Subject: Drop test machine for filled cartons

We supply test equipment to packaging laboratories and shippers, and we need a floor-standing machine that drops a filled carton onto a hard flat surface, on a face, an edge or a corner. Our customers now do this by hand, and no two drops are alike. We expect to sell 60 a year and can pay 12,000 euros each.

Cartons weigh up to 70 kg and run from 200 mm to 700 mm cubes. The operator picks any drop height from 450 to 1400 mm, and going from the lowest to the highest may take a minute and a half at most. Tests follow ISO 2248, so the carton must be within 2 degrees of its intended attitude when it is let go. Nothing may touch or tip it on the way down.

One person runs the machine. The drop must be a deliberate act, made from at least 3 m away. If the power fails, neither the carton nor whatever carries it may come down.

It stands indoors on a concrete floor, at 5 to 40 °C, in air full of cardboard dust. Many of these rooms are rented, so we can't drill the floor. The bay is 1.6 m by 1.6 m. The machine arrives upright through a door 2.5 m high, on a truck that takes 700 kg. The supply is 380 V three-phase from a five-pin 16 A socket; there is no compressed air.

Please tell us plainly where your proposal falls short.

**Design reasoning**

**What the carton asks for**

I rate the machine for 80 kg, to have something in hand over 70. The hard cases are a wide carton that must fall free, a carton on its edge that loads the support along one line, and the lowest drop, which leaves little room beneath. I set the lift for 400 to 1630 mm.

**Two leaves, not one flap**

A single flap under a 700 mm carton hangs some 700 mm below its hinge and strikes the plate at a 450 mm drop. It also can't cradle an edge. Two leaves that hinge at their outer edges and part in the middle solve both.

Each leaf is S235 plate, 385 x 760 x 8 mm, with its pivot 36 mm inside the outer edge and 33 mm below the top face. It therefore hangs 349 mm below the pivot and clears the plate by 400 - 33 - 349 = 18 mm at the lowest setting.

**Leaves that outrun the carton**

A leaf weighs 18.4 kg, which gives 28 Nm about the pivot against an inertia of 0.70 kg m², or 40 rad/s². Only points more than 9.81/40 = 0.245 m from the pivot then fall faster than the carton. At the widest gap of 396 mm, that frees a carton of about 600 mm, which is too small.

A torsion spring on each pivot adds 20 Nm. The leaf starts at 48/0.70 = 69 rad/s², the distance shrinks to 0.14 m, and the limit rises to about 800 mm.

The price is energy: 33 J from the leaf's fall and 25 J from the spring. A bought hydraulic buffer rated at 100 J stops each leaf at 90 degrees.

**Holding without power, releasing together**

Holding magnets would drop the carton in a power cut. Instead, a spring pushes a bolt under each leaf's rear edge, and a solenoid draws it back.

The worst load is 80 kg on edge at the narrowest gap, where the bolt sits 148 mm from the pivot: 392 N x 349/148 + 48 Nm/0.148 m = 1250 N. The leaf rests on a track roller in the bolt's nose, through a spring-steel strip. I estimate 330 N to draw the bolt, or 530 N with everything dry. The 250 N solenoid lifts its own 10 N plunger and works through a 100:42 bell crank, which leaves about 570 N. That is only 40 N above the dry estimate, so a stronger solenoid must be chosen. The roller reaches 13 mm under the leaf and the crank draws it 16 mm. One contactor feeds both solenoids.

Because a leaf is latched only at its rear, its front would twist down under load. A 50 x 4 mm tube, 360 mm long and welded under the pivot edge, stiffens it.

**One column and one screw**

Two columns would share the overhang. At this column's 240 mm width, though, a pair outside the 1232 mm wings takes 1712 mm of a 1600 mm bay, and needs two drives in step. I use one column behind the carton.

Centred on the leaves, the carton alone puts 785 N x 0.57 m = 446 Nm on the guides. With the leaves, the beam and the screw's offset I estimate 1.1 kNm. Two 50 mm rods and four graphite-bronze bushes, 230 mm apart in height, carry it at about 2.5 kN a bush, or 2.5 kN/(50 x 30 mm) = 1.7 MPa. The folded casing ties the rods' tops to the foot.

A chain hoist would need a separate catch for a power cut. A Tr40x7 screw has a lead angle of 3.5 degrees, so it holds at any thread friction above about 0.06, and the motor has a spring brake as well. The lift's 3500 N needs about 14 Nm at a friction of 0.15; the gear motor gives 45 Nm. At 140 rpm the carriage moves 16 mm/s. An encoder on the screw feeds a preset counter, and pleated covers keep dust off the grease.

Neither the lead angle nor the brake helps if the nut's thread gives way. A second bronze nut therefore rides on the screw above the upper deck. Four shoulder screws keep it from turning and leave it 3 mm of float, so it carries nothing until the carriage sinks and their heads meet its flange. It is set in quarter turns of 7/4 = 1.75 mm, so the gap under the heads starts at 3 - 1.75 = 1.25 mm or more.

**A gap set by hand**

A motor or a hand screw for the gap would add a drive to each wing, and the price argues against it. Each wing slides in a slot in the 20 mm crossbeam and is held by one M16 bolt. A tongue in the slot takes the buffer's kick: 58 J/19 mm x 75 mm = 230 Nm. The gap runs from 26 to 396 mm.

**A base that spreads the blow**

A solid 30 mm base would weigh 396 kg and bring the machine to 777 kg, over the truck's limit. A 10 mm plate on 20 mm flats weighs 220 kg and has the same height. An 80 mm wide bar lies under the drop line, and all the bars rest on the floor, so the blow passes into the concrete.

**Steadying an edge or corner**

A post on the carriage carries an arm and a rod with a pad. Two clamp levers lock them. The pad only stops the carton from tipping, and the carton falls away from it.

**Making sixty a year**

At this number patterns and press tools don't pay, so nearly everything starts as plate, bar or sheet.

- Plate, leaves and sheet parts are laser-cut. Each folded part keeps one bend radius and holes clear of the bends.
- The carriage is sawn and welded, then bored and faced, so weld distortion doesn't reach the guides or the beam's seat.
- Guides, pivots and holder bars are ground stock without shoulders, drilled and tapped in one end or both.
- Leaf bushes, nuts, collars and bosses are turned; holders, hubs and latch blocks are milled.
- The screw comes rolled with its ends machined. Bearings, gear motor, encoder, solenoids, buffers, rollers, switches, pleated covers and control gear are bought.

**Order of assembly**

1. Weld the base, and bolt on the foot plate with its two guides.
2. Fit the gear motor, the screw and the lower stop collars.
3. Lower the carriage and nut over the guides, turn the safety nut down the screw to the upper deck and fit its shoulder screws. Then add the upper collars, encoder and top plate.
4. Fit the bellows, casing sides, cap, rear cover and hatch.
5. Build the latch units on the beam and bolt the beam to the carriage over its dowels.
6. Add the wings. Each spring is wound with its leaf open, where the torque is lowest.
7. Fit the striker, holder, switches and boxes, then wire and calibrate.

**Check against the brief**

- Load of 70 kg: rated at 80 kg; a proof load is to be tested.
- Cartons of 200 to 700 mm, untouched as they fall: to be tested. On a face there is room, with 813 mm between the beam's screw heads and the plate's front edge, and free fall calculated to about 800 mm at the widest gap. On an edge or corner a 700 mm cube is at least 990 mm wide, and passes the hanging leaves, 1028 mm apart at the widest gap, with 19 mm a side.
- Height of 450 to 1400 mm: met, 400 to 1630 mm on a face. An edge sinks up to 198 mm into the widest gap, which still leaves 1432 mm.
- Change of height in 90 s: met, 1230 mm at 16.3 mm/s takes 75 s.
- Attitude within 2 degrees: to be tested. I estimate under 1 degree with the load centred, and up to 1.5 with all of it on the front 200 mm. A lag between the two bolts would add to it and must be measured.
- Power cut: met for the lift by the screw and the brake. Not shown for the leaves: one sagging 1 degree to the front pushes its bolt back with 1250 N x tan 1° = 22 N, against about 8 N of spring. Only friction holds the rest, and shaking can undo it, so a stiffer spring is to be worked out.
- One operator: enough for the controls, but a 70 kg carton must get onto leaves at least 430 mm above the floor. What lifting aid is there?
- Deliberate drop from 3 m: met once the drop station is fixed. A key on the pendant and two buttons pressed together make it deliberate. On the pendant, the buttons would allow a drop from beside the carton, so they have a station of their own, to be fixed at least 3 m from the machine on a wall or heavy stand. Of its 10 m cable, 0.7 m runs down the column, 2 m round the base and 1 m up to the station, which leaves 6.3 m for the distance. The model shows it beside the plug, as delivered.
- Bay: met by the machine, 1400 mm wide and 1432 mm deep from grips to motor; a 700 mm cube on its corner stands out of the bay by about 160 mm. Can the floor in front be kept clear for that drop?
- Door: met, 2224 mm over the cap's screws, with the carriage and holder lowered, if truck and pallet add no more than 276 mm.
- Mass: met, 601 kg of the truck's 700 kg.
- Supply: the plug matches and no air is used; the solenoids' inrush is to be checked against the 10 A fuses.
- Undrilled floor: met, as the base reaches 52 mm further forward than the leaves, so a carton on them can't tip it.
- Dust and 5 to 40 °C: to be tested; the bellows, sealed bearings and grease-free bushes serve them.
- Impact surface to ISO 2248: missed for a 700 mm cube on its corner, which should land wholly on the plate. A plate that long leaves the bay; may this drop be left out? Otherwise it depends on the concrete beneath; to be tested on site.
- Price: not costed. Stock sections, the hand-set gap and the single drive serve it.

Weak spots that stay open:

- Lifting a leaf back takes 48 Nm/0.349 m = 138 N at its edge, and I estimate 167 N with a dry latch ramp. The springs that free a wide carton cause this. A ratchet must catch a leaf that slips from the hand, and stand clear once it is latched. This need is missed so far: the pawl and its release are to be worked out.
- A wing may be moved only with its leaf hanging and a hand under the grip. The clamp bolt still needs a stop against being undone fully.
- To clear the beam, a 700 mm cube on its corner must stand with its top about 150 mm in front of the pad, which then bears on the slope behind it. The cube's front then overhangs the base by about 330 mm.
- At the 400 mm setting the swinging leaf's front corner may dip 13 mm of its 18 mm. The lower stop should be raised toward 450 mm, and with it the lower limit switch and the hatch, which would otherwise no longer show the safety nut's gap.
- With the lift at the top the holder's post reaches 2.9 m, and a fully raised rod 3.6 m, so check the ceiling.
- Nothing signals that the safety nut has taken the load; a switch for this must be added. Wear of the lead nut is checked through the hatch, with the lift at the bottom: it closes the gap under the shoulder screws' heads, and the nut is changed when 1 mm has gone.

The ratchets and the other changes named above aren't yet in the model that follows. The ratchets, the stiffer latch springs and the clamp bolts' stops hold up its release, because they guard the operator.

design.py (build123d, millimetres) builds the pieces and their assembly, and ends with product, the parts list, where each made piece names the folder of its shop programs. Part 1 of 3:

FILE: design.py
"""Double-leaf package drop tester: 80 kg, drop height 400 to 1630 mm."""
from math import acos, asin, atan, cos, degrees, hypot, radians, sin, tan

from build123d import *


# Base: a plate on a frame of flat bars, with a wide one under the drop line
BASE_W, BASE_D, BASE_H, PLATE_T = 1400, 1200, 30, 10
BAR_W, BAR_H, RIBS, ANVIL_W = 40, BASE_H - PLATE_T, 8, 80
RIB_PITCH = (BASE_W - BAR_W) / (RIBS - 1)

# Column: z from the base's face, y from the casing's front
COL_Y, COL_W, COL_H, LIP, CAP_T = 300, 240, 2190, 30, 5
COL_D, CASE_T, REAR_T = 250, 4, 5
END_W, END_T, END_Y0, END_Y1 = COL_W - 2 * CASE_T, 25, 38, 243  # foot and top plate
TOP_Z = COL_H - CAP_T - END_T
CASE_H, CASE_HOLE = COL_H - CAP_T - 1, 12  # the casing ends short of the cap and has wide upper holes, so the guides set the height
GUIDE_D, GUIDE_X, GUIDE_Y, SPIGOT, GUIDE_SINK = 50, 70, 100, 10, 27
GUIDE_L, GUIDE_THREAD = TOP_Z - END_T + 2 * SPIGOT, (12, 29)
COLLAR_D, COLLAR_H, COLLAR_PIN, COLLAR_PIN_L, LEAD_IN = 65, 24, 10, 65, 1  # the collars meet the decks clear of their welds
SCREW_D, LEAD, CREST, SCREW_Y, JOURNAL_D, SCREW_FLOAT = 40, 7, 0.5, 184, 30, 1  # ISO 2904 Tr40x7 and its crest clearance
BEARING_ID, BEARING_OD, BEARING_RELIEF, THRUST_H, THRUST_SEAT, RADIAL_H = 25, 52, 42, 20.6, 21, 15  # for 3205 and 6205
BEARING_SEAT = BEARING_OD - 0.02  # N7
GEAR_H, GEAR_FOOT, MOTOR_Z, KEY, KEY_Z = 120, 10, 65, (8, 7, 50), 65  # DIN 6885 key
ENCODER_H, TETHER_H, TETHER_T, NOTCH_W, NOTCH_H = 32, 6, 0.5, 100, 145
HATCH, HATCH_Z, HATCH_RIM, HATCH_T = (90, 160), 450, 20, 2  # for greasing the nut and checking its wear
HATCH_BOLTS = [(s * (HATCH[0] + HATCH_RIM) / 2, HATCH_Z + k * HATCH[1] / 2) for s in (-1, 1) for k in (-1, 1)]
GUIDES = [(s * GUIDE_X, GUIDE_Y) for s in (-1, 1)]
SCREW_AT = [(0, SCREW_Y)]
FOOT_BOLTS = [(s * RIB_PITCH / 2, y) for s in (-1, 1) for y in (150, 200)]
GEAR_BOLTS = [(s * 61, SCREW_Y + k * 40) for s in (-1, 1) for k in (-1, 1)]
ENCODER_BOLTS = [(s * 52, SCREW_Y) for s in (-1, 1)]
CASE_BOLTS = [(70 + 52 * k, END_T / 2) for k in range(4)]
HEAD_BOLTS = [(y, TOP_Z + z) for y, z in CASE_BOLTS[2:]]
CAP_BOLTS = [(s * 85, y) for s in (-1, 1) for y in (150, 225)]
REAR_BOLTS = [(s * (COL_W - LIP) / 2, 60 + 390 * k) for s in (-1, 1) for k in range(6)]
REAR_HOLES, REAR_SLOT = REAR_BOLTS[::6], (6.5, 5.2)  # the lowest pair sets the cover's height; slots above it take up the scatter of the long rows

# Carriage: z from the beam's middle, y from the casing's front
BEAM_Z = 568
DROP = (396, 1642)  # drop heights at the stop collars; the limit switches trip just below 400 and above 1630
BEAM_W, BEAM_H, BEAM_T, BEAM_CORNER, PINHOLE = 1275, 120, 20, 14, 6
FACE_W, FACE_T, FACE_STOCK, NECK_W, NECK_T, FACE_Y = 230, 58, 2, 170, 40, -60
WEB_W, WEB_T, WELD_LAND, DECK_D, DECK_T, DECK_SPAN = 220, 20, 12, 180, 30, 260  # the web stands past the decks for a second fillet
NECK_Y = FACE_Y + FACE_T
WEB_Y = NECK_Y + NECK_T
DECK_Y = WEB_Y + WEB_T
DECK_BORE, PLAY = 60, 0.1  # seats of bushes and nut; bores carry the play, since the shafting is stock
NUT_D, NUT_L, NUT_FLANGE, NUT_FLANGE_T, NUT_PCD, GREASE_WAY = 59.8, 70, 95, 15, 78, 5
SAFETY_D, SAFETY_L, SAFETY_GAP = 55, 45, 3  # the gap is the safety nut's float under the heads of its shoulder screws
BEAM_BOLTS = [(s * 51, k * 25) for s in (-1, 1) for k in (-1, 1)]
BEAM_DOWELS, DOWEL_L, BEAM_PINHOLES = [(s * 90, -48) for s in (-1, 1)], 24, [(0, -48), (-22, 12), (22, 12)]

# Bellows
BELLOWS_W, CLOTH_T, PLEAT_R, PLEAT_Y = 190, 0.8, 1, 23
STRIP_W, STRIP_D, STRIP_T = 176, 35, 3
STRIP_BOLTS = [(s * 50, 6) for s in (-1, 1)]
LOWER_BELLOWS = (BEAM_Z - BASE_H - BEAM_H / 2 - 2 * STRIP_T, 46, 22)  # height, pleats, depth
UPPER_BELLOWS = (COL_H + BASE_H - CAP_T - BEAM_Z - BEAM_H / 2 - 2 * STRIP_T, 55, 20)

# Wings: from the pivot's axis at the slot plate's face; +x is outboard on the right one
PIVOT_X, PIVOT_Z, GAP = 439, -6, (-77, 108)
SLOT_W, SLOT_SINK, TONGUE_L, TONGUE_H, TONGUE_PLAY = 20, 9, 48, 20, 0.15
SLOT_X, SLOT_L = PIVOT_X + sum(GAP) / 2, GAP[1] - GAP[0] + TONGUE_L
SLOT_PLATE = (SLOT_L + 34, 50, 6)  # lower than the heads of the beam screws, so a falling package meets no ledge
SLOT_BOLTS = [(s * (SLOT_PLATE[0] / 2 - 8), k * 17) for s in (-1, 1) for k in (-1, 1)]
LEAF_W, LEAF_L, LEAF_T, LEAF_RISE, OVERHANG, LEAF_GAP = 385, 760, 8, 25, 36, 2  # with this overhang a hanging leaf clears the base while its wing whips
LIFT = [height - (BEAM_Z + PIVOT_Z + LEAF_RISE + LEAF_T - BASE_H) for height in DROP]
COLLARS_Z = [BEAM_Z - BASE_H + end + s * (DECK_SPAN + COLLAR_H) / 2 for s, end in zip((-1, 1), LIFT)]
STRIKE, STRIKE_X, STRIKE_THREAD, STRIKE_RUNOUT = (220, 30, 2), 76, 5.1, 1.6  # hard strip under the leaf's rear edge, from the leaf's middle
STRIKE_BOLTS = [(k * STRIKE_X, 8) for k in (-1, 0, 1)]
SHAFT_D, SHAFT_L, SHAFT_THREAD, SOCKET, DOG_D, DOG_DEPTH = 35, 750, (16, 28), 25, 5.6, 4  # holes for the dog points of ISO 4028 M8
HOLDER_T, HOLDER_TOP, HOLDER_DROP, HOLDER_R, HOLDER_BOLT, HEEL_Z = 40, 24, 95, 30, 16.5, -33
HOLDER_SET, OUTBOARD = [(SOCKET / 2 - HOLDER_T, 0)], {-1: "-X", 1: "+X"}
BUFFER_Z, BUFFER_L, BUFFER_STROKE, BUFFER_NOSE, WASHER_T = -75, 88, 19, 6, 6
HUB_D, HUB_L, HUB_NECK, HUB_BORE, BUSH_L, BUSH_RIM, BUSH_RIM_T = 54, 50, 44, 40, 25, 46, 2
TUBE_D, TUBE_WALL, TUBE_L = 2 * LEAF_RISE, 4, 360  # round the shaft, from the rear hub toward the spring
BUSH_PLAY, TIGHT = 0.3, 0.1  # the play takes up what welding leaves between the hubs
GRIP_D, GRIP_L, STUD_L = 50, 55, 50
WIRE, COIL_R, COIL_PITCH, COIL_ANGLE, PRELOAD = 6, 21.5, 10, 17 * 360 + 264, 210  # 20 Nm on the latched leaf
HOOK_KICK, HOOK_L, HOOK_R, HOOK_ROOM, HOOK_HOLE = 13, 27, 12, 12, 6.2
HUB_HOOK = 49  # degrees above the outboard level
ANCHOR_D, ANCHOR_LOBE, ANCHOR_T, SPANNER_HOLE = 48, 7, 20, 6  # for a DIN 1810 B pin spanner
HOOK_REACH, KICK_ANGLE = hypot(HOOK_KICK, COIL_R), degrees(atan(HOOK_KICK / COIL_R))
ANCHOR_HOOK = (HUB_HOOK + COIL_ANGLE + 2 * KICK_ANGLE) % 360  # it is wound round to there beneath the shaft, clear of the leaf
HOOKS = [(HOOK_REACH * cos(radians(a)), HOOK_REACH * sin(radians(a))) for a in (HUB_HOOK, ANCHOR_HOOK)]
COIL_H = COIL_PITCH * COIL_ANGLE / 360
LEAF_FRONT, SHAFT_Y = -LEAF_GAP - LEAF_L, SOCKET - HOLDER_T
COIL_Y = LEAF_FRONT + HUB_L + HOOK_ROOM
ANCHOR_Y = round(COIL_Y + COIL_H + HOOK_ROOM + ANCHOR_T / 2)
OVERTRAVEL = degrees(asin(LEAF_RISE / hypot(LEAF_RISE, HOLDER_TOP)) - atan(HOLDER_TOP / LEAF_RISE))

# Latch units: from the beam's rear face at its mid-height
LATCH_X, BOLT_Z, LATCH_HOLE = 214, 6, 50  # H7 seat of an ISO 3547 wrapped bush, whose PTFE lining lies on a steel back
LATCH_BOLTS = [(s * 40, k * 40) for s in (-1, 1) for k in (-1, 1)]
BLOCK_W, BLOCK_H, BLOCK_L, BLOCK_BORE, BLOCK_BORE_L, VENT_D = 125, 100, 80, 46, 70, 6
BOLT_D, STEM_D, BOLT_PLAY, STEM_PLAY, BOLT_SHOULDER, BOLT_TAIL = 45, 16, 0.12, 0.06, 25, 113
BOLT_TRAVEL, SPRING_POCKET = 18, 22  # the bolt flies on past its throw, until its shoulder meets the floor of the bore
ROLLER, BITE = (16, 5, 12), 5  # NATR5 track roller: outside, bore, width; its axis lies so far under the leaf
NOSE_Y = -BEAM_T - SLOT_PLATE[2]
ROLLER_Y, ROLLER_Z = NOSE_Y - LEAF_GAP - BITE, PIVOT_Z + LEAF_RISE - STRIKE[2] - ROLLER[0] / 2 - BOLT_Z
NOSE_W, NOSE_R, RAMP, BOLT_STEP, STEP_R, FORK_W, FORK_Y = 22, 7.5, 34, -18, 9, ROLLER[2] + 0.2, ROLLER_Y + 9  # the ramp leans so many degrees
KEYWAY_W, KEYWAY_Y, KEYWAY_X, BOLT_KEY_Y, BOLT_KEY_L = 6.2, 2, 17, 22, 45  # the key never meets the keyway's end
CLIP_D, CLIP_T, CLIP_GROOVE, PIN_D, DISC_D, DISC_T = 12, 1.3, 1.35, 6, 56, 6  # DIN 6799 groove
LATCH_SPRING = dict(wire=1.4, outer=20, active_coils=11, free_length=60, fitted_length=BLOCK_BORE_L - BOLT_SHOULDER)
CRANK_T, CRANK_DOWN, CRANK_BACK, CRANK_EYE, CRANK_END, FINGER_R, CRANK_PIN, CRANK_SLOT = 6, 42, 100, 14, 10, 6, 10, (14, 6.4)
CRANK_Y, CRANK_Z, CRANK_ROOM, PULL = BOLT_TAIL - FINGER_R, 67, 7, 40
CRANK_SWING = degrees(atan(PULL / 2 / CRANK_BACK))
THROW = CRANK_DOWN * sin(radians(2 * CRANK_SWING))
PLUNGER_Y, PLUNGER_Z = CRANK_Y + CRANK_BACK, CRANK_Z - PULL / 2
BRACKET, BRACKET_X, BRACKET_Y0, BRACKET_Y1 = 30, CRANK_ROOM / 2, 30, 122
SHOULDER_L = 16  # ISO 7379 10 x 16, sunk in the bracket
SHOULDER_SINK = SHOULDER_L - CRANK_ROOM
BRACKET_BOLTS = [(22, y) for y in (42, 66)]
COVER_T, COVER_D, COVER_TOP, COVER_CREASE, COVER_LEAN, COVER_LIP = 2, 262, 395, 86, 50, 32
COVER_Y, COVER_IN = 1, BLOCK_W + 1  # it clears beam and block, and the narrower frame by 3 a side
FRAME_W, FRAME_T, FRAME_R, FRAME_TOP, SOLENOID_Z, SOLENOID_H, SOLENOID_T = 120, 6, 8, 390, 105, 190, 4
FRAME_Y, FRAME_Z = COVER_D - COVER_T, -BLOCK_H / 2 - FRAME_T
FRAME_BOLTS = [(s * 45, y) for s in (-1, 1) for y in (40, 66)]
SOLENOID_BOLTS = [(s * 50, SOLENOID_Z + SOLENOID_H / 2 + k * 70) for s in (-1, 1) for k in (-1, 1)]
SIDE_BOLTS = [(y, -15) for y in (20, 65)]
LIP_BOLTS = [(s * 40, COVER_TOP - 20) for s in (-1, 1)]
STRIKER_T, STRIKER_W, STRIKER_Z, STRIKER_UP, STRIKER_TIP, STRIKER_Y, STRIKER_SLOT = 5, 56, -45, 10, 122, (352, 412), 15
STRIKER_BOLTS, GLAND_AT, FRAME_EARTH = [(s * 14, -8) for s in (-1, 1)], [(-30, 190)], [(-42, 80)]
LEAD_X, LEAD_Y = 107, 395  # the coiled leads hang behind the column, so far from its middle
COVER_PATH = [(COVER_Y + COVER_T / 2, BLOCK_H / 2), (COVER_Y + COVER_T / 2, COVER_CREASE), (COVER_LEAN + COVER_T / 2, COVER_TOP - COVER_T / 2),
              (COVER_D - COVER_T / 2, COVER_TOP - COVER_T / 2), (COVER_D - COVER_T / 2, COVER_TOP - COVER_LIP)]
FRAME_PATH = [(0, FRAME_Z + FRAME_T / 2), (FRAME_Y - FRAME_T / 2, FRAME_Z + FRAME_T / 2), (FRAME_Y - FRAME_T / 2, FRAME_TOP)]
STRIKER_PATH = [(FRAME_Y + STRIKER_T / 2, STRIKER_UP), (FRAME_Y + STRIKER_T / 2, STRIKER_Z), (STRIKER_Y[1], STRIKER_Z)]

# Edge and corner holder
BAR_D, POST_L, ROD_L = 20, 1185, 840
SEAT_FLOOR, SEAT_SINK = 10, 18
FLANGE_D, FLANGE_T, FLANGE_BOSS, FLANGE_H, FLANGE_PCD = 55, 8, 30, 52, 43
ARM_L, ARM_Z, ARM_BAR, BOSS_D, BOSS_H = 480, 1090, (12, 25), 38, 32
PAD_D, PAD_T, PAD_BOSS, PAD_H, PAD_Z = 55, 22, 28, 62, 653
POST_Y, POST_Z = COL_Y + FACE_Y + FACE_T / 2, BEAM_Z + BEAM_H / 2

# Electrics on the rear cover: x, and z from the base's face
SWITCHES = [(110, 1590, -45), (75, 297, 45)]  # lever's pivot and angle
SWITCH_T, SWITCH_HOLES, LEVER_L, ROLLER_D = 31, [(-30, -10), (-30, 10)], 45, 18  # EN 50047 housing and holes
SWITCH_BOLTS = [(x + dx, z + dz) for x, z, _ in SWITCHES for dx, dz in SWITCH_HOLES]
BOXES = {"Starter": ((160, 110, 420), 0, 920), "Height counter": ((100, 70, 80), -18, 1280), "Junction box": ((240, 110, 70), 0, 2125)}  # size, x, z
PORTS = {"Starter": [*[(x, 35, end) for end in (-1, 1) for x in (-60, -20, 20, 60)], (-60, 80, -1)], "Height counter": [(0, 35, -1), (0, 35, 1)],
         "Junction box": [(30, 35, -1), *[(s * LEAD_X, FACE_Y + LEAD_Y - COL_D - REAR_T, -1) for s in (-1, 1)]]}
BOX_BOLTS = [(x + s * size[0] / 4, z + k * (size[2] / 2 + 10)) for size, x, z in BOXES.values() for s in (-1, 1) for k in (-1, 1)]
PENDANT, PENDANT_EYE, PEG_AT, PEG_L, CORD_END = (70, 50, 300), 18, [(-45, 1750)], 40, 880
STATION, STATION_BUTTONS = (100, 400, 64), [(0, 65), (0, 375)]  # too far apart for one hand
REAR_GLAND, EARTH_AT = [(0, 2040)], [(-60, 600)]

MILD, SHEET, SHAFTING, TURNING = "mild steel S235", "steel DC01", "hardened shaft steel", "free-cutting steel 11SMnPb30"
BRONZE, ALLOY, IRON, C45, WEAR = "phosphor bronze", "aluminium 6061-T6", "cast iron", "steel C45", "wear steel 450 HB"
ACETAL, SPRING = "acetal (POM)", "spring steel"
PITCH = {4: 0.7, 5: 0.8, 6: 1, 8: 1.25, 10: 1.5, 12: 1.75, 16: 2}
CLEAR = {4: 4.5, 5: 5.5, 6: 6.6, 8: 9, 10: 11, 12: 13.5, 16: 17.5}
UP, DOWN, O = (Align.CENTER, Align.CENTER, Align.MIN), (Align.CENTER, Align.CENTER, Align.MAX), [(0, 0)]
SIDES, CUT = (-1, 1), Mode.SUBTRACT


def spots(way, level, points):
    """Places on the face that looks along way ("+X", "-Z", ...); the points give the other two coordinates."""
    k = "XYZ".index(way[1])
    normal = [int(way[0] + "1") * (i == k) for i in range(3)]
    return [Plane((*p[:k], level, *p[k:]), z_dir=normal).location for p in points]


def ring(pcd, x=0, y=0):
    return [(x + pcd / 2 * cos(radians(a)), y + pcd / 2 * sin(radians(a))) for a in range(45, 360, 90)]


def drill(way, level, points, d, depth, countersink=0):
    with Locations(*spots(way, level, points)):
        Cylinder(d / 2, depth, align=DOWN, mode=CUT)
        if countersink:
            Cone(0, countersink / 2, countersink / 2, align=DOWN, mode=CUT)


def tap(way, level, points, d, depth, runout=3):
    """A blind thread; its core is drilled some pitches deeper."""
    drill(way, level, points, d, depth)
    drill(way, level, points, d - PITCH[d], depth + runout * PITCH[d])


def slab(x, y, z, mode=Mode.ADD):
    """A box from its limits along each axis; one number is a width about zero."""
    limits = [v if isinstance(v, tuple) else (-v / 2, v / 2) for v in (x, y, z)]
    with Locations(tuple(sum(v) / 2 for v in limits)):
        Box(*(abs(b - a) for a, b in limits), mode=mode)


def rod(way, level, points, d, length):
    with Locations(*spots(way, level, points)):
        Cylinder(d / 2, length, align=UP)


def rims(piece, d):
    return [e for e in piece.edges().filter_by(GeomType.CIRCLE) if abs(2 * e.radius - d) < 0.01]


def folded(plane, path, thickness, radius, width):
    """Sheet bent along its middle line."""
    with BuildPart() as p:
        with BuildLine(plane) as line:
            FilletPolyline(path, radius=radius + thickness / 2)
        with BuildSketch(Plane(line.wire() @ 0, plane.z_dir, line.wire() % 0)):
            Rectangle(width, thickness)
        sweep(path=line.wire())
    return p.part


def sleeve(outside, bore, length, rim=0, rim_t=0, edge=0.5):
    """A turned ring on z = 0, with a rim below if it has one."""
    with BuildPart() as p:
        Cylinder(outside / 2, length, align=UP)
        if rim:
            Cylinder(rim / 2, rim_t, align=DOWN)
        Hole(bore / 2)
        if edge:
            ends = p.edges().filter_by(GeomType.CIRCLE).group_by(Axis.Z)
            chamfer(ends[0] + ends[-1], edge)
    return p.part


# Base

def make_impact_plate():
    with BuildPart() as p:
        slab(BASE_W, BASE_D, (-PLATE_T, 0))
        fillet(p.edges().filter_by(Axis.Z), 2)
        drill("+Z", 0, [(x, COL_Y + y) for x, y in FOOT_BOLTS], 16, PLATE_T)
        drill("+Z", 0, [(x, COL_Y + y) for x, y in STRIP_BOLTS], 5, PLATE_T)
    return p.part


def make_base_rail():
    with BuildPart() as p:
        Box(BASE_W, BAR_W, BAR_H, align=UP)
    return p.part


def make_base_rib(width=BAR_W):
    with BuildPart() as p:
        Box(width, BASE_D - 2 * BAR_W, BAR_H, align=UP)
    return p.part


def make_column_rib():
    with BuildPart() as p:
        add(make_base_rib())
        drill("+Z", BAR_H, [(0, COL_Y + y) for x, y in FOOT_BOLTS if x > 0], 16, BAR_H)
    return p.part


def make_anvil_bar():
    return make_base_rib(ANVIL_W)


# Column

def end_plate(inner, bearing_h, side_bolts):
    """Foot or top plate, with the seats of guides and bearing in its inner face."""
    outer, level = ("-Z", END_T) if inner == "+Z" else ("+Z", 0)
    with BuildPart() as p:
        slab(END_W, (END_Y0, END_Y1), (0, END_T))
        fillet(p.edges().filter_by(Axis.Z), 3)
        drill(inner, level, GUIDES, GUIDE_D, SPIGOT)
        drill(outer, END_T - level, GUIDES, CLEAR[12], END_T, countersink=GUIDE_SINK)
        drill(inner, level, SCREW_AT, BEARING_SEAT, bearing_h)
        drill(inner, level, SCREW_AT, BEARING_RELIEF, END_T)
        chamfer([e for d in (GUIDE_D, BEARING_SEAT) for e in rims(p, d) if abs(e.arc_center.Z - level) < 0.01], LEAD_IN)
        for side in SIDES:
            tap(OUTBOARD[side], side * END_W / 2, side_bolts, 10, 16)
    return p.part


def make_foot_plate():
    with BuildPart() as p:
        add(end_plate("+Z", THRUST_SEAT, CASE_BOLTS))
        drill("+Z", END_T, FOOT_BOLTS, CLEAR[16], END_T)
        drill("+Z", END_T, GEAR_BOLTS, 8, END_T)
    return p.part


def make_top_plate():
    with BuildPart() as p:
        add(end_plate("-Z", RADIAL_H, CASE_BOLTS[2:]))
        drill("+Z", END_T, CAP_BOLTS, 8, END_T)
        tap("-Z", 0, ENCODER_BOLTS, 4, 10)
    return p.part


def shaft(d, length, thread, depth):
    """Stock shafting with faced and tapped ends."""
    with BuildPart() as p:
        Cylinder(d / 2, length, align=UP)
        tap("-Z", 0, O, thread, depth)
        tap("+Z", length, O, thread, depth)
    return p.part


def make_guide_rod():
    with BuildPart() as p:
        add(shaft(GUIDE_D, GUIDE_L, *GUIDE_THREAD))
        drill("+X", GUIDE_D / 2, [(0, z - END_T + SPIGOT) for z in COLLARS_Z], COLLAR_PIN, GUIDE_D)
    return p.part

def make_stop_collar():
    with BuildPart() as p:
        add(sleeve(COLLAR_D, GUIDE_D + PLAY, COLLAR_H))
        drill("+X", COLLAR_D / 2, [(0, COLLAR_H / 2)], COLLAR_PIN, COLLAR_D)
    return p.part


def casing_path(side):
    lip, wall = side * (COL_W / 2 - LIP), side * (COL_W - CASE_T) / 2
    return [(lip, CASE_T / 2), (wall, CASE_T / 2), (wall, COL_D - CASE_T / 2), (lip, COL_D - CASE_T / 2)]


def make_casing_side(side):
    with BuildPart() as p:
        add(folded(Plane.XY.offset(CASE_H / 2), casing_path(side), CASE_T, CASE_T, CASE_H))
        drill("+X", COL_W / 2, CASE_BOLTS, CLEAR[10], COL_W)
        drill("+X", COL_W / 2, HEAD_BOLTS, CASE_HOLE, COL_W)
        drill("+Y", COL_D, REAR_BOLTS, 4, CASE_T)
    return p.part


def make_cap():
    with BuildPart() as p:
        slab(COL_W, (0, COL_D), (0, CAP_T))
        fillet(p.edges().filter_by(Axis.Z), 2 * CASE_T)
        drill("+Z", CAP_T, CAP_BOLTS, CLEAR[8], CAP_T)
        drill("+Z", CAP_T, STRIP_BOLTS, 5, CAP_T)
    return p.part

def make_rear_cover():
    with BuildPart() as p:
        slab(END_W, (0, REAR_T), (1, CASE_H))
        slab(NOTCH_W, (0, REAR_T), (0, NOTCH_H), CUT)
        slab(HATCH[0], (0, REAR_T), (HATCH_Z - HATCH[1] / 2, HATCH_Z + HATCH[1] / 2), CUT)
        fillet(p.edges().filter_by(Axis.Y), 3)
        with BuildSketch(Plane.XZ):
            with Locations(*[p for p in REAR_BOLTS if p not in REAR_HOLES]):
                SlotOverall(*REAR_SLOT, rotation=90)
        extrude(amount=-REAR_T, mode=CUT)
        for points, d in ((REAR_HOLES, CLEAR[4]), (SWITCH_BOLTS, 4), (BOX_BOLTS + HATCH_BOLTS + EARTH_AT, 5), (PEG_AT, 8), (REAR_GLAND, 12)):
            drill("+Y", REAR_T, points, d, REAR_T)
    return p.part


def make_hatch():
    with BuildPart() as p:
        slab(HATCH[0] + 2 * HATCH_RIM, (0, HATCH_T), HATCH[1] + 2 * HATCH_RIM)
        fillet(p.edges().filter_by(Axis.Y), 5)
        drill("+Y", HATCH_T, [(x, z - HATCH_Z) for x, z in HATCH_BOLTS], CLEAR[5], HATCH_T)
    return p.part


def make_bellows_strip():
    with BuildPart() as p:
        slab(STRIP_W, (0, STRIP_D), (0, STRIP_T))
        fillet(p.edges().filter_by(Axis.Z), 2)
        drill("+Z", STRIP_T, STRIP_BOLTS, CLEAR[5], STRIP_T)
    return p.part


# Carriage

def make_carriage_web():
    with BuildPart() as p:
        slab(WEB_W, (0, WEB_T), DECK_SPAN + 2 * WELD_LAND)
    return p.part


def make_carriage_deck():
    with BuildPart() as p:
        slab(WEB_W, (DECK_Y, DECK_Y + DECK_D), (0, DECK_T))
        drill("+Z", DECK_T, GUIDES + SCREW_AT, DECK_BORE, DECK_T)
        drill("-Z", 0, ring(NUT_PCD, 0, SCREW_Y), 8, DECK_T)
    return p.part


def make_carriage_neck():
    with BuildPart() as p:
        slab(NECK_W, (NECK_Y, WEB_Y), BEAM_H)
        tap("+Z", BEAM_H / 2, STRIP_BOLTS, 5, 8)
        tap("-Z", -BEAM_H / 2, STRIP_BOLTS, 5, 8)
    return p.part


def make_carriage_face():
    with BuildPart() as p:
        slab(FACE_W, FACE_T, BEAM_H)
        tap("-Y", -FACE_T / 2, BEAM_BOLTS, 12, 24)
        drill("-Y", -FACE_T / 2, BEAM_DOWELS, PINHOLE, DOWEL_L / 2 + 2)
        tap("+Z", BEAM_H / 2, ring(FLANGE_PCD), 5, 11)
    return p.part


def make_lead_nut():
    """Its thread is cut CREST deeper than the screw's outside, which is what is drawn."""
    with BuildPart() as p:
        add(sleeve(NUT_D, SCREW_D, NUT_L - NUT_FLANGE_T, NUT_FLANGE, NUT_FLANGE_T))
        drill("+Z", 0, ring(NUT_PCD), CLEAR[8], NUT_FLANGE_T)
        drill("+Y", NUT_FLANGE / 2, [(0, -NUT_FLANGE_T / 2)], GREASE_WAY, NUT_FLANGE / 2)
        drill("+Y", NUT_FLANGE / 2, [(0, -NUT_FLANGE_T / 2)], 6, 8)
    return p.part


def make_safety_nut():
    """Drawn at its thread's outside. It floats on its shoulder screws, so it carries nothing until the lead nut's thread gives way."""
    flange = SHOULDER_L - SAFETY_GAP
    with BuildPart() as p:
        add(sleeve(SAFETY_D, SCREW_D + 2 * CREST, SAFETY_L - flange, NUT_FLANGE, flange))
        drill("+Z", 0, ring(NUT_PCD), CLEAR[10], flange)
    return p.part


def make_beam():
    with BuildPart() as p:
        with BuildSketch(Plane.XZ) as s:
            Rectangle(BEAM_W, BEAM_H)
            chamfer(s.vertices(), BEAM_CORNER)
            with Locations(*[(side * SLOT_X, PIVOT_Z) for side in SIDES]):
                SlotOverall(SLOT_L, SLOT_W, mode=CUT)
        extrude(amount=BEAM_T)
        drill("+Y", 0, BEAM_BOLTS, CLEAR[12], BEAM_T)
        drill("+Y", 0, BEAM_DOWELS + BEAM_PINHOLES, PINHOLE, BEAM_T)
        for side in SIDES:
            drill("+Y", 0, [(side * LATCH_X, BOLT_Z)], LATCH_HOLE, BEAM_T)
            drill("+Y", 0, [(side * LATCH_X + x, z) for x, z in LATCH_BOLTS], CLEAR[8], BEAM_T)
            tap("-Y", -BEAM_T, [(side * SLOT_X + x, PIVOT_Z + z) for x, z in SLOT_BOLTS], 4, 11)
    return p.part


# Wings

def make_slot_plate():
    with BuildPart() as p:
        with BuildSketch():
            Rectangle(*SLOT_PLATE[:2])
            SlotOverall(SLOT_L + 1, SLOT_W + 1, mode=CUT)
        extrude(amount=SLOT_PLATE[2])
        drill("+Z", SLOT_PLATE[2], SLOT_BOLTS, CLEAR[4], SLOT_PLATE[2], countersink=SLOT_SINK)
    return p.part


def make_shaft_holder(side):
    """Its square corner ends the leaf's overtravel; its inner face is the stop behind the buffer.
    The heel bears low on the beam against the wing's overhang; the tongue takes the buffer's torque into the beam's slot."""
    with BuildPart() as p:
        with BuildSketch(Plane.XZ) as s:
            with Locations((0, HOLDER_TOP)):
                Rectangle(2 * LEAF_RISE, HOLDER_TOP + HOLDER_DROP, align=(Align.CENTER, Align.MAX))
            fillet(s.vertices().sort_by_distance((-side * LEAF_RISE, HOLDER_TOP))[0], HOLDER_R)
        extrude(amount=HOLDER_T)
        with BuildSketch(Plane.XZ):
            SlotOverall(TONGUE_L, SLOT_W - TONGUE_PLAY)
        extrude(amount=-TONGUE_H)
        slab(2 * LEAF_RISE, (0, SLOT_PLATE[2]), (-HOLDER_DROP, HEEL_Z))
        drill("-Y", -HOLDER_T, O, SHAFT_D, SOCKET)
        drill(OUTBOARD[side], side * LEAF_RISE, HOLDER_SET, 8, LEAF_RISE)
        drill("-Y", -HOLDER_T, O, HOLDER_BOLT, HOLDER_T + TONGUE_H)
        drill("+X", LEAF_RISE, [(-HOLDER_T / 2, BUFFER_Z)], 20, 2 * LEAF_RISE)  # M20x1.5 for the buffer
    return p.part


def make_pivot_shaft():
    with BuildPart() as p:
        add(shaft(SHAFT_D, SHAFT_L, *SHAFT_THREAD))
        chamfer(rims(p, SHAFT_D), LEAD_IN)
        for way, z in (("+X", SOCKET / 2), ("-X", SOCKET / 2), ("-Y", SHAFT_Y - ANCHOR_Y)):
            level = int(way[0] + "1") * SHAFT_D / 2
            drill(way, level, [(0, z)], DOG_D, DOG_DEPTH)
            with Locations(*[at * Pos(0, 0, -DOG_DEPTH) for at in spots(way, level, [(0, z)])]):
                Cone(0, DOG_D / 2, 0.3 * DOG_D, align=DOWN, mode=CUT)  # the drill's point
    return p.part


def make_leaf():
    with BuildPart() as p:
        Box(LEAF_W, LEAF_L, LEAF_T, align=UP)
        fillet(p.edges().filter_by(Axis.Z), 2)
        tap("-Z", 0, [(k * STRIKE_X, LEAF_L / 2 - STRIKE[1] + STRIKE_BOLTS[0][1]) for k in range(-2, 3)], 4, STRIKE_THREAD, STRIKE_RUNOUT)
    return p.part


def make_strike():
    with BuildPart() as p:
        slab(STRIKE[0], (0, STRIKE[1]), (0, STRIKE[2]))
        fillet(p.edges().filter_by(Axis.Z), 2)
        drill("-Z", 0, STRIKE_BOLTS, CLEAR[4], STRIKE[2])
    return p.part


def make_leaf_hub():
    with BuildPart() as p:
        with BuildSketch() as s:
            Circle(HUB_D / 2)
            Rectangle(HUB_NECK, LEAF_RISE, align=(Align.CENTER, Align.MIN))
            split(bisect_by=Plane.XZ.offset(-LEAF_RISE))
            fillet(s.vertices().filter_by_position(Axis.Y, 1, LEAF_RISE - 1), 11)
            Circle(HUB_BORE / 2, mode=CUT)
        extrude(amount=HUB_L)
        drill("-Z", 0, [(side * HOOKS[0][0], HOOKS[0][1]) for side in SIDES], HOOK_HOLE, HOOK_L - HOOK_ROOM + 3)
    return p.part


def make_leaf_tube():
    """Latched at its rear edge only, the leaf would twist under load without it."""
    return sleeve(TUBE_D, TUBE_D - 2 * TUBE_WALL, TUBE_L, edge=0)


def make_leaf_bush():
    return sleeve(HUB_BORE + TIGHT, SHAFT_D + BUSH_PLAY + TIGHT, BUSH_L, BUSH_RIM, BUSH_RIM_T)


def make_spring_anchor():
    """Its ring passes under the leaf, so it can be wound with the leaf in place."""
    flank = degrees(acos((ANCHOR_D / 2 - ANCHOR_LOBE) / HOOK_REACH))
    with BuildPart() as p:
        with BuildSketch():
            with BuildLine():
                ring_at = [Vector(ANCHOR_D / 2, 0).rotate(Axis.Z, ANCHOR_HOOK + a) for a in (flank, 180, -flank)]
                lobe_at = [Vector(HOOKS[1]) + Vector(ANCHOR_LOBE, 0).rotate(Axis.Z, ANCHOR_HOOK + a) for a in (flank, 0, -flank)]
                ThreePointArc(ring_at)
                ThreePointArc(lobe_at)
                for k in (0, 2):
                    Line(ring_at[k], lobe_at[k])
            make_face()
            Circle((SHAFT_D + PLAY) / 2, mode=CUT)
        extrude(amount=ANCHOR_T)
        drill("+Z", ANCHOR_T, HOOKS[1:], HOOK_HOLE, ANCHOR_T)
        drill("-Y", -ANCHOR_D / 2, [(0, ANCHOR_T / 2)], 8, ANCHOR_D / 2)
        drill("+Y", ANCHOR_D / 2, [(0, ANCHOR_T / 2)], SPANNER_HOLE, ANCHOR_D / 2)
    return p.part


def make_opening_spring(side):
    """Closing the leaf winds it tighter."""
    with BuildPart() as p:
        with BuildLine() as path:
            coil = Helix(COIL_PITCH, COIL_H, COIL_R, lefthand=side > 0)
            for end, way in ((0, -1), (1, 1)):
                corner = coil @ end + Vector((coil % end).X, (coil % end).Y).normalized() * HOOK_KICK * way
                FilletPolyline(coil @ end, corner, corner + (0, 0, way * HOOK_L), radius=HOOK_R)
        with BuildSketch(Plane(path.wire() @ 0, z_dir=path.wire() % 0)):
            Circle(WIRE / 2)
        sweep(path=path.wire())
    return p.part


def make_grip():
    with BuildPart() as p:
        Cylinder(GRIP_D / 2, GRIP_L, align=UP)
        chamfer(rims(p, GRIP_D), 2)
        tap("-Z", 0, O, 16, 28)
    return p.part


# Latch units

def make_latch_block():
    with BuildPart() as p:
        slab(BLOCK_W, (0, BLOCK_L), BLOCK_H)
        drill("-Y", 0, [(0, BOLT_Z)], BLOCK_BORE, BOLT_SHOULDER + BOLT_TRAVEL)
        drill("-Y", 0, [(0, BOLT_Z)], SPRING_POCKET, BLOCK_BORE_L)
        drill("-Y", 0, [(0, BOLT_Z)], STEM_D, BLOCK_L)
        drill("+Y", BLOCK_L, [(0, BOLT_Z - BLOCK_BORE / 2 + VENT_D)], VENT_D, BLOCK_L)
        drill("+X", BLOCK_W / 2, [(BOLT_KEY_Y, BOLT_Z)], PIN_D, BLOCK_W / 2)
        tap("-Y", 0, LATCH_BOLTS, 8, 18)
        tap("+Z", BLOCK_H / 2, BRACKET_BOLTS, 8, 18)
        tap("-Z", -BLOCK_H / 2, FRAME_BOLTS, 8, 17)
        tap("+X", BLOCK_W / 2, SIDE_BOLTS, 5, 9)
        tap("-X", -BLOCK_W / 2, SIDE_BOLTS, 5, 9)
    return p.part


def nose_outline():
    """From the foot of the ramp round the roller's pin to the step behind it."""
    foot, top = -BOLT_D / 2 - 1, ROLLER_Z + NOSE_R
    y, z = ROLLER_Y - NOSE_R * cos(radians(RAMP)), ROLLER_Z - NOSE_R * sin(radians(RAMP))
    with BuildLine() as line:
        Line((y + (z - foot) * tan(radians(RAMP)), foot), (y, z))
        RadiusArc((y, z), (ROLLER_Y, top), NOSE_R)
        FilletPolyline((ROLLER_Y, top), (BOLT_STEP, top), (BOLT_STEP, -foot), radius=STEP_R)
    return line.wire()


def make_latch_bolt():
    """The leaf lies on the roller in its fork, and pushes it back by the ramp on its flat cheeks."""
    nose, front = nose_outline(), ROLLER_Y - ROLLER[0]
    with BuildPart() as p:
        rod("+Y", front, O, BOLT_D - BOLT_PLAY, BOLT_SHOULDER - front)
        rod("+Y", BOLT_SHOULDER, O, STEM_D - STEM_PLAY, BLOCK_L - BOLT_SHOULDER)
        rod("+Y", BLOCK_L, O, CLIP_D, CLIP_GROOVE)
        rod("+Y", BLOCK_L + CLIP_GROOVE, O, STEM_D - STEM_PLAY, BOLT_TAIL - BLOCK_L - CLIP_GROOVE)
        with BuildSketch(Plane.YZ):
            with BuildLine():
                add(nose)
                Polyline(nose @ 0, (front, (nose @ 0).Y), (front, (nose @ 1).Y), nose @ 1)
            make_face()
        extrude(amount=BOLT_D, both=True, mode=CUT)
        for side in SIDES:
            slab((side * NOSE_W / 2, side * BOLT_D), (front, NOSE_Y), BOLT_D, CUT)
        slab(FORK_W, (front, FORK_Y), BOLT_D, CUT)
        with BuildSketch(Plane.YZ.offset(KEYWAY_X)):
            SlotCenterPoint((BOLT_SHOULDER, 0), (KEYWAY_Y, 0), KEYWAY_W)
        extrude(amount=BOLT_D, mode=CUT)
        drill("+X", NOSE_W / 2, [(ROLLER_Y, ROLLER_Z)], ROLLER[1], NOSE_W)
        tap("+Y", BOLT_TAIL, O, 8, 17)
    return p.part


def make_tail_disc():
    return sleeve(DISC_D, CLEAR[8], DISC_T, edge=0)


def make_latch_spring():
    outer, wire = LATCH_SPRING["outer"], LATCH_SPRING["wire"]
    return sleeve(outer, outer - 2 * wire, LATCH_SPRING["fitted_length"], edge=0)


def make_crank_bracket():
    with BuildPart() as p:
        slab((BRACKET_X, BRACKET_X + BRACKET), (BRACKET_Y0, BRACKET_Y1), (0, BRACKET))
        drill("+Z", BRACKET, BRACKET_BOLTS, CLEAR[8], BRACKET)
        for d, depth in ((CRANK_PIN, SHOULDER_SINK), (8, BRACKET)):
            drill("-X", BRACKET_X, [(CRANK_Y, CRANK_Z - BLOCK_H / 2)], d, depth)
    return p.part


def make_bell_crank():
    """Its finger only pushes the tail disc, so a rising leaf moves the bolt without lifting the plunger."""
    with BuildPart() as p:
        with BuildSketch() as s:
            Circle(CRANK_EYE)
            SlotCenterPoint((0, -CRANK_DOWN / 2), (0, -CRANK_DOWN), 2 * FINGER_R)
            with Locations(Rot(0, 0, -CRANK_SWING)):
                with Locations((CRANK_BACK / 2, 0)):
                    SlotCenterToCenter(CRANK_BACK + 8, 2 * CRANK_END)
                with Locations((CRANK_BACK, 0)):
                    SlotOverall(*CRANK_SLOT, mode=CUT)
            fillet(s.vertices().sort_by_distance((0, -CRANK_EYE))[:2], 3)
            Circle(CRANK_PIN / 2, mode=CUT)
        extrude(amount=CRANK_T)
    return p.part


def make_solenoid_frame():
    with BuildPart() as p:
        add(folded(Plane.YZ, FRAME_PATH, FRAME_T, FRAME_R, FRAME_W))
        drill("-Z", FRAME_Z, FRAME_BOLTS, CLEAR[8], FRAME_T)
        drill("-Z", FRAME_Z, GLAND_AT, 12, FRAME_T)
        for points, d in ((SOLENOID_BOLTS, 6), (LIP_BOLTS + STRIKER_BOLTS + FRAME_EARTH, 5)):
            drill("+Y", FRAME_Y, points, d, FRAME_T)
    return p.part

def make_cover_band():
    with BuildPart() as p:
        add(folded(Plane.YZ, COVER_PATH, COVER_T, COVER_T, COVER_IN + 2 * COVER_T))
        drill("+Y", COVER_D, LIP_BOLTS, CLEAR[5], COVER_T)
    return p.part


def make_cover_side():
    with BuildPart() as p:
        with BuildSketch(Plane.YZ) as s:
            Polygon((COVER_Y, FRAME_Z - COVER_T), (COVER_D, FRAME_Z - COVER_T), (COVER_D, COVER_TOP),
                    (COVER_LEAN, COVER_TOP), (COVER_Y, COVER_CREASE), align=None)
            offset(amount=-COVER_T)
            fillet(s.vertices(), COVER_T)
        extrude(amount=COVER_T / 2, both=True)
        drill("+X", COVER_T / 2, SIDE_BOLTS, CLEAR[5], COVER_T)
    return p.part

def make_striker(side=1):
    """Reaches behind the column and holds a coiled lead. The right one trips the limit switches, and is set in its slots."""
    with BuildPart() as p:
        add(folded(Plane.YZ, STRIKER_PATH, STRIKER_T, STRIKER_T, STRIKER_W))
        slab((-side * STRIKER_TIP, 0), STRIKER_Y, (STRIKER_Z - STRIKER_T / 2, STRIKER_Z + STRIKER_T / 2))
        fillet(p.edges().filter_by(Axis.Z).filter_by_position(Axis.Y, STRIKER_Y[0], STRIKER_Y[1]), 5)
        with BuildSketch(Plane.XZ.offset(-FRAME_Y)):
            with Locations(*STRIKER_BOLTS):
                SlotOverall(STRIKER_SLOT, CLEAR[5], rotation=90)
        extrude(amount=-STRIKER_T, mode=CUT)
        drill("+Z", STRIKER_Z + STRIKER_T / 2, [(side * (LEAD_X - LATCH_X), LEAD_Y)], 12, STRIKER_T)
    return p.part


def make_cable_arm():
    return make_striker(-1)


# Edge and corner holder

def socket(d, t, boss, height):
    """A disc with a boss, in which a holder bar is screwed fast from below."""
    with BuildPart() as p:
        Cylinder(d / 2, t, align=UP)
        Cylinder(boss / 2, height, align=UP)
        drill("+Z", height, O, BAR_D, height - SEAT_FLOOR)
        ends = p.edges().filter_by(GeomType.CIRCLE).group_by(Axis.Z)
        chamfer(ends[0] + ends[-1], 0.8)
        drill("-Z", 0, O, CLEAR[8], SEAT_FLOOR, countersink=SEAT_SINK)
    return p.part


def make_post_flange():
    with BuildPart() as p:
        add(socket(FLANGE_D, FLANGE_T, FLANGE_BOSS, FLANGE_H))
        drill("+Z", FLANGE_T, ring(FLANGE_PCD), CLEAR[5], FLANGE_T)
    return p.part


def make_pad():
    return socket(PAD_D, PAD_T, PAD_BOSS, PAD_H)


def make_holder_bar(length):
    with BuildPart() as p:
        Cylinder(BAR_D / 2, length, align=UP)
        tap("-Z", 0, O, 8, 18)
    return p.part


def make_arm_boss():
    with BuildPart() as p:
        add(sleeve(BOSS_D, BAR_D + 0.2, BOSS_H, edge=1))
        drill("+X", BOSS_D / 2, [(0, BOSS_H / 2)], 8, BOSS_D / 2)
    return p.part


def make_arm_bar():
    with BuildPart() as p:
        Box(ARM_BAR[0], ARM_L - BOSS_D, ARM_BAR[1])
    return p.part


# Bought parts: motor, encoder, solenoid, boxes, pendant and plug have the outlines of their kinds

def prism(flats, level, height):
    with BuildPart() as p:
        with BuildSketch(Plane.XY.offset(level)):
            RegularPolygon(flats / 2, 6, major_radius=False)
        extrude(amount=height)
    return p.part


def make_screw(standard, d, length):
    cap, button = {4: 7, 5: 8.5, 6: 10, 8: 13, 16: 24}, {4: 7.6, 5: 9.5, 8: 14, 10: 17.5, 12: 21}
    top = {"ISO4762": d, "ISO7380": 0.55 * d}.get(standard, 0)
    with BuildPart() as p:
        Cylinder(d / 2, length, align=DOWN)
        if standard == "ISO4762":
            Cylinder(cap[d] / 2, top, align=UP)
        elif standard == "ISO7380":
            with BuildSketch(Plane.XZ):
                with BuildLine():
                    Polyline((0.35 * d, top), (0, top), (0, 0), (button[d] / 2, 0), (button[d] / 2, 0.08 * d))
                    RadiusArc((0.35 * d, top), (button[d] / 2, 0.08 * d), d)
                make_face()
            revolve()
        elif standard == "ISO10642":
            Cone(d / 2, 1.12 * d, 0.62 * d, align=DOWN)
        elif standard == "ISO4028":
            add(Pos(0, 0, -length) * sleeve(d, DOG_D - 0.1, DOG_DEPTH + 0.3, edge=0), mode=CUT)
        if standard == "ISO4017":
            add(prism(1.5 * d, 0, 0.625 * d))
        elif standard != "ROD":
            add(prism((0.8 if standard == "ISO4762" else 0.55) * d, top, -0.4 * d), mode=CUT)
    return p.part


def make_nut(flats, d, height):
    with BuildPart() as p:
        add(prism(flats, 0, height))
        Hole(d / 2)
    return p.part


def make_gland():
    with BuildPart() as p:
        Cylinder(6, 8, align=DOWN)
        add(prism(15, 0, 3.5))
        Cylinder(6, 22, align=UP)
        rod("+Z", 5.5, O, 16.8, 12)
        Hole(3)
    return p.part


def make_clip():
    with BuildPart() as p:
        add(sleeve(23, CLIP_D, CLIP_T, edge=0))
        slab((0, 12), 10, (0, CLIP_T), CUT)
    return p.part


def make_spring_pin(d, length):  # as fitted; it is 0.5 wider before it is driven in
    return sleeve(d, 0.6 * d, length, edge=0)


def make_dowel(d, length):
    with BuildPart() as p:
        Cylinder(d / 2, length, align=UP)
    return p.part


def make_nipple():
    with BuildPart() as p:
        Cylinder(3, 5.5, align=DOWN)
        add(prism(7, 0, 3))
        Cylinder(2.4, 10, align=UP)
        rod("+Z", 6, O, 6.5, 2.5)
        Hole(1)
    return p.part


def make_shoulder_screw(length):
    with BuildPart() as p:
        Cylinder(4, 13, align=DOWN)
        Cylinder((CRANK_PIN - 0.05) / 2, length, align=UP)
        rod("+Z", length, O, 16, 7)
        add(prism(5, length + 7, -4), mode=CUT)
    return p.part


def make_thrust_ring(inner):
    with BuildPart() as p:
        add(sleeve(33.6, BEARING_ID, THRUST_H, edge=0) if inner else sleeve(BEARING_OD, 34, THRUST_H, edge=0))
        add(Pos(0, 0, 2) * sleeve(44 if inner else 44.4, 30, THRUST_H - 4, edge=0), mode=Mode.ADD if inner else CUT)
    return p.part


def make_key():
    with BuildPart() as p:
        with BuildSketch(Plane.XZ.offset(JOURNAL_D / 2 - 4)):
            with Locations((0, KEY_Z)):
                SlotOverall(KEY[2], KEY[0], rotation=90)
        extrude(amount=KEY[1])
    return p.part


THREAD_Z = (GEAR_H + 5, TOP_Z - END_T - 60)


def make_lead_screw():  # longer than the lathe, so it comes rolled and with its ends machined
    """Its g6 journals slide into bearings and gear motor, so it lifts out; it stands on the thrust bearing's inner ring."""
    foot, head = THRUST_H - THRUST_SEAT, TOP_Z - END_T
    with BuildPart() as p:
        rod("+Z", -THRUST_SEAT, O, BEARING_ID, THRUST_SEAT + head + RADIAL_H)
        rod("+Z", foot, O, JOURNAL_D, head - SCREW_FLOAT - foot)
        rod("+Z", THREAD_Z[0], O, SCREW_D, THREAD_Z[1] - THREAD_Z[0])
        ends = p.edges().group_by(Axis.Z)
        chamfer(ends[0] + ends[-1], LEAD_IN)
        add(make_key(), mode=CUT)
    return p.part


def make_bellows(height, pleats, depth):
    step = (height - CLOTH_T) / (2 * pleats - 1)
    folds = [(PLEAT_Y + depth * (0.5 - k % 2), CLOTH_T / 2 + k * step) for k in range(2 * pleats)]
    return folded(Plane.YZ, [(folds[1][0], folds[0][1]), *folds, (folds[0][0], folds[-1][1])], CLOTH_T, PLEAT_R, BELLOWS_W)


def make_gear_motor():
    with BuildPart() as p:
        slab(144, 110, (0, GEAR_FOOT))
        slab(100, 110, (0, GEAR_H))
        for y, d, length in ((55, 90, 25), (80, 160, 12), (92, 146, 170), (262, 156, 80)):
            rod("+Y", y, [(0, MOTOR_Z)], d, length)
        chamfer(p.edges().filter_by(GeomType.CIRCLE).sort_by(Axis.Y)[-1], 15)
        slab(90, (120, 210), (MOTOR_Z, MOTOR_Z + 115))
        rod("+Z", MOTOR_Z + 115, [(0, 145)], 22, 20)
        drill("+Z", GEAR_H, O, 45.1, GEAR_H)
        drill("+Z", GEAR_H - 20, O, 60.1, GEAR_H - 40)
        drill("+Z", GEAR_FOOT, [(x, y - SCREW_Y) for x, y in GEAR_BOLTS], CLEAR[8], GEAR_FOOT)
    return p.part


def make_hollow_shaft():
    """Its shoulders stand between the gearbox's own bearings."""
    with BuildPart() as p:
        rod("+Z", 2, O, 45, GEAR_H - 2)
        rod("+Z", 20, O, 60, GEAR_H - 40)
        Hole(JOURNAL_D / 2)
        slab(KEY[0], (-JOURNAL_D / 2 - 3.3, 0), (0, GEAR_H), CUT)
    return p.part


def make_encoder():
    """It rides on the screw; its spring tether only keeps it from turning."""
    with BuildPart() as p:
        rod("-Z", -TETHER_H, O, 80, ENCODER_H - TETHER_H)
        Hole(23.05)
        for side in SIDES:
            slab((side * 38, side * (38 + TETHER_T)), 16, (-TETHER_H, 0))
            slab((side * 38, side * 60), 16, (-TETHER_T, 0))
        drill("+Z", 0, [(x, 0) for x, _ in ENCODER_BOLTS], CLEAR[4], TETHER_T)
    return p.part


def make_encoder_hub():
    with BuildPart() as p:
        rod("-Z", -TETHER_H, O, 46, ENCODER_H - TETHER_H + 12)
        Hole(JOURNAL_D / 2)
        drill("+Y", 23, [(0, -ENCODER_H - 6)], 4, 23)
    return p.part


def make_buffer():
    with BuildPart() as p:
        Cylinder(10, BUFFER_L, align=UP)
        drill("-Z", 0, O, 6.05, BUFFER_STROKE + 12)
    return p.part


def make_buffer_rod():
    with BuildPart() as p:
        Cylinder(7, BUFFER_NOSE, align=UP)
        Cylinder(3, BUFFER_NOSE + BUFFER_STROKE + 12, align=UP)
    return p.part


def make_solenoid():
    wall = FRAME_Y - FRAME_T
    with BuildPart() as p:
        slab(115, (wall - SOLENOID_T, wall), (SOLENOID_Z, SOLENOID_Z + SOLENOID_H))
        slab(80, (2 * PLUNGER_Y - wall, wall), (SOLENOID_Z, SOLENOID_Z + SOLENOID_H))
        drill("-Z", SOLENOID_Z, [(0, PLUNGER_Y)], 32.2, 100)
        drill("-Z", SOLENOID_Z + 95, [(0, PLUNGER_Y)], 38.2, 5 + PULL)
        drill("+Y", wall, SOLENOID_BOLTS, CLEAR[6], SOLENOID_T)
    return p.part


def make_plunger():
    """It falls back by its weight until its head rests in the solenoid."""
    with BuildPart() as p:
        rod("+Z", -10, O, 32, SOLENOID_Z + 100 - PLUNGER_Z + 10)
        rod("+Z", SOLENOID_Z + 95 - PLUNGER_Z, O, 38, 5)
        slab(CRANK_ROOM, 32, (-10, 18), CUT)
        drill("+X", 16, O, PIN_D, 32)
    return p.part


def make_clamp_lever():
    with BuildPart() as p:
        Cylinder(4, 25, align=UP)
        rod("+Z", 25, O, 16, 27)
        with BuildSketch(Plane.XZ) as s:
            Polygon((0, 38), (65, 60), (65, 67), (0, 50), align=None)
            fillet(s.vertices().group_by(Axis.X)[-1], 3)
        extrude(amount=5, both=True)
    return p.part


def make_limit_switch():
    with BuildPart() as p:
        slab((-65, 13), (0, SWITCH_T), SWITCH_T)
        drill("+Y", SWITCH_T, O, 8.05, 18)
        drill("+Y", SWITCH_T, SWITCH_HOLES, CLEAR[4], SWITCH_T)
    return p.part


def make_switch_lever():
    with BuildPart() as p:
        with BuildSketch(Plane.XZ.offset(-SWITCH_T - 2)):
            with Locations((LEVER_L / 2, 0)):
                SlotCenterToCenter(LEVER_L, 12)
        extrude(amount=-4)
        rod("+Y", SWITCH_T - 18, O, 8, 24)
        rod("+Y", SWITCH_T + 6, [(LEVER_L, 0)], ROLLER_D, 8)
    return p.part


def make_box(name):
    (w, d, h), _, _ = BOXES[name]
    with BuildPart() as p:
        slab(w, (0, d), h)
        fillet(p.edges().filter_by(Axis.Y), 3)
        slab(w / 2 + 20, (0, 3), h + 40)
        drill("+Y", 3, [(s * w / 4, k * (h / 2 + 10)) for s in SIDES for k in SIDES], CLEAR[5], 3)
        for x, y, end in PORTS[name]:
            rod("+Z" if end > 0 else "-Z", end * h / 2, [(x, y)], 20, 20)
        if name == "Starter":  # isolator and emergency stop
            rod("+Y", d, [(0, 70)], 45, 8)
            slab(12, (d, d + 25), (50, 90))
            rod("+Y", d, [(0, -50)], 40, 25)
        if name == "Height counter":  # display and keys
            slab(70, (d - 1, d), (0, 25), CUT)
            rod("+Y", d, [(18 * k - 27, -18) for k in range(4)], 10, 2)
    return p.part


def make_pendant():
    """It hangs by its eye. Its key arms the drop station."""
    w, d, h = PENDANT
    with BuildPart() as p:
        slab(w, (0, d), (-h - 20, -20))
        slab(34, (d / 2 - 6, d / 2 + 8), (-20, 17))
        fillet(p.edges().filter_by(Axis.Y).filter_by(lambda e: abs(e.center().X) > 20 or e.center().Z > 0), 10)
        drill("+Y", d, O, PENDANT_EYE, d)
        rod("+Y", d, [(0, -100)], 40, 20)
        rod("+Y", d, [(0, -155 - 42 * k) for k in range(3)], 24, 8)
        slab(3, (d, d + 28), (-165, -145))
        rod("-Z", -h - 20, [(0, d / 2)], 18, 20)
    return p.part


def make_drop_station():
    """Its two shrouded buttons must be pressed together for a drop."""
    w, length, h = STATION
    with BuildPart() as p:
        slab(w, (20, 20 + length), (0, h))
        fillet(p.edges().filter_by(Axis.Z), 10)
        rod("-Y", 20, [(0, h / 2)], 18, 20)
        rod("+Z", h, STATION_BUTTONS, 50, 25)
        drill("+Z", h + 25, STATION_BUTTONS, 40, 20)
    return p.part


def make_lug():
    with BuildPart() as p:
        rod("+Y", 0, O, 10, 1)
        slab(4, (0, 1), (-8, 0))
        rod("-Z", -7, [(0, 2.5)], 5, 10)
        drill("+Y", 1, O, 5.3, 1)
    return p.part


def make_plug():
    with BuildPart() as p:
        Cone(14, 32, 40, align=DOWN)
        Cylinder(32, 50, align=UP)
        rod("+Z", 50, O, 56, 37)
        drill("+Z", 87, O, 50, 35)
        rod("+Z", 52, ring(26), 5, 30)
    return p.part


if __name__ == "__main__":
    COLUMN = Pos(0, COL_Y, BASE_H)
    DRIVE = COLUMN * Pos(0, SCREW_Y, END_T)
    HEAD = COLUMN * Pos(0, SCREW_Y, TOP_Z)
    REAR = COLUMN * Pos(0, COL_D + REAR_T, 0)
    CARRIAGE = Pos(0, COL_Y, BEAM_Z)
    BEAM = CARRIAGE * Pos(0, FACE_Y, 0)
    POST, ROD = Pos(0, POST_Y, 0), Pos(0, POST_Y - ARM_L, 0)
    FORWARD, BACKWARD = Rot(90, 0, 0), Rot(-90, 0, 0)
    LATCHES = [BEAM * Pos(s * LATCH_X, 0, 0) for s in SIDES]
    SLOTS = [BEAM * Pos(s * SLOT_X, -BEAM_T, PIVOT_Z) * FORWARD for s in SIDES]
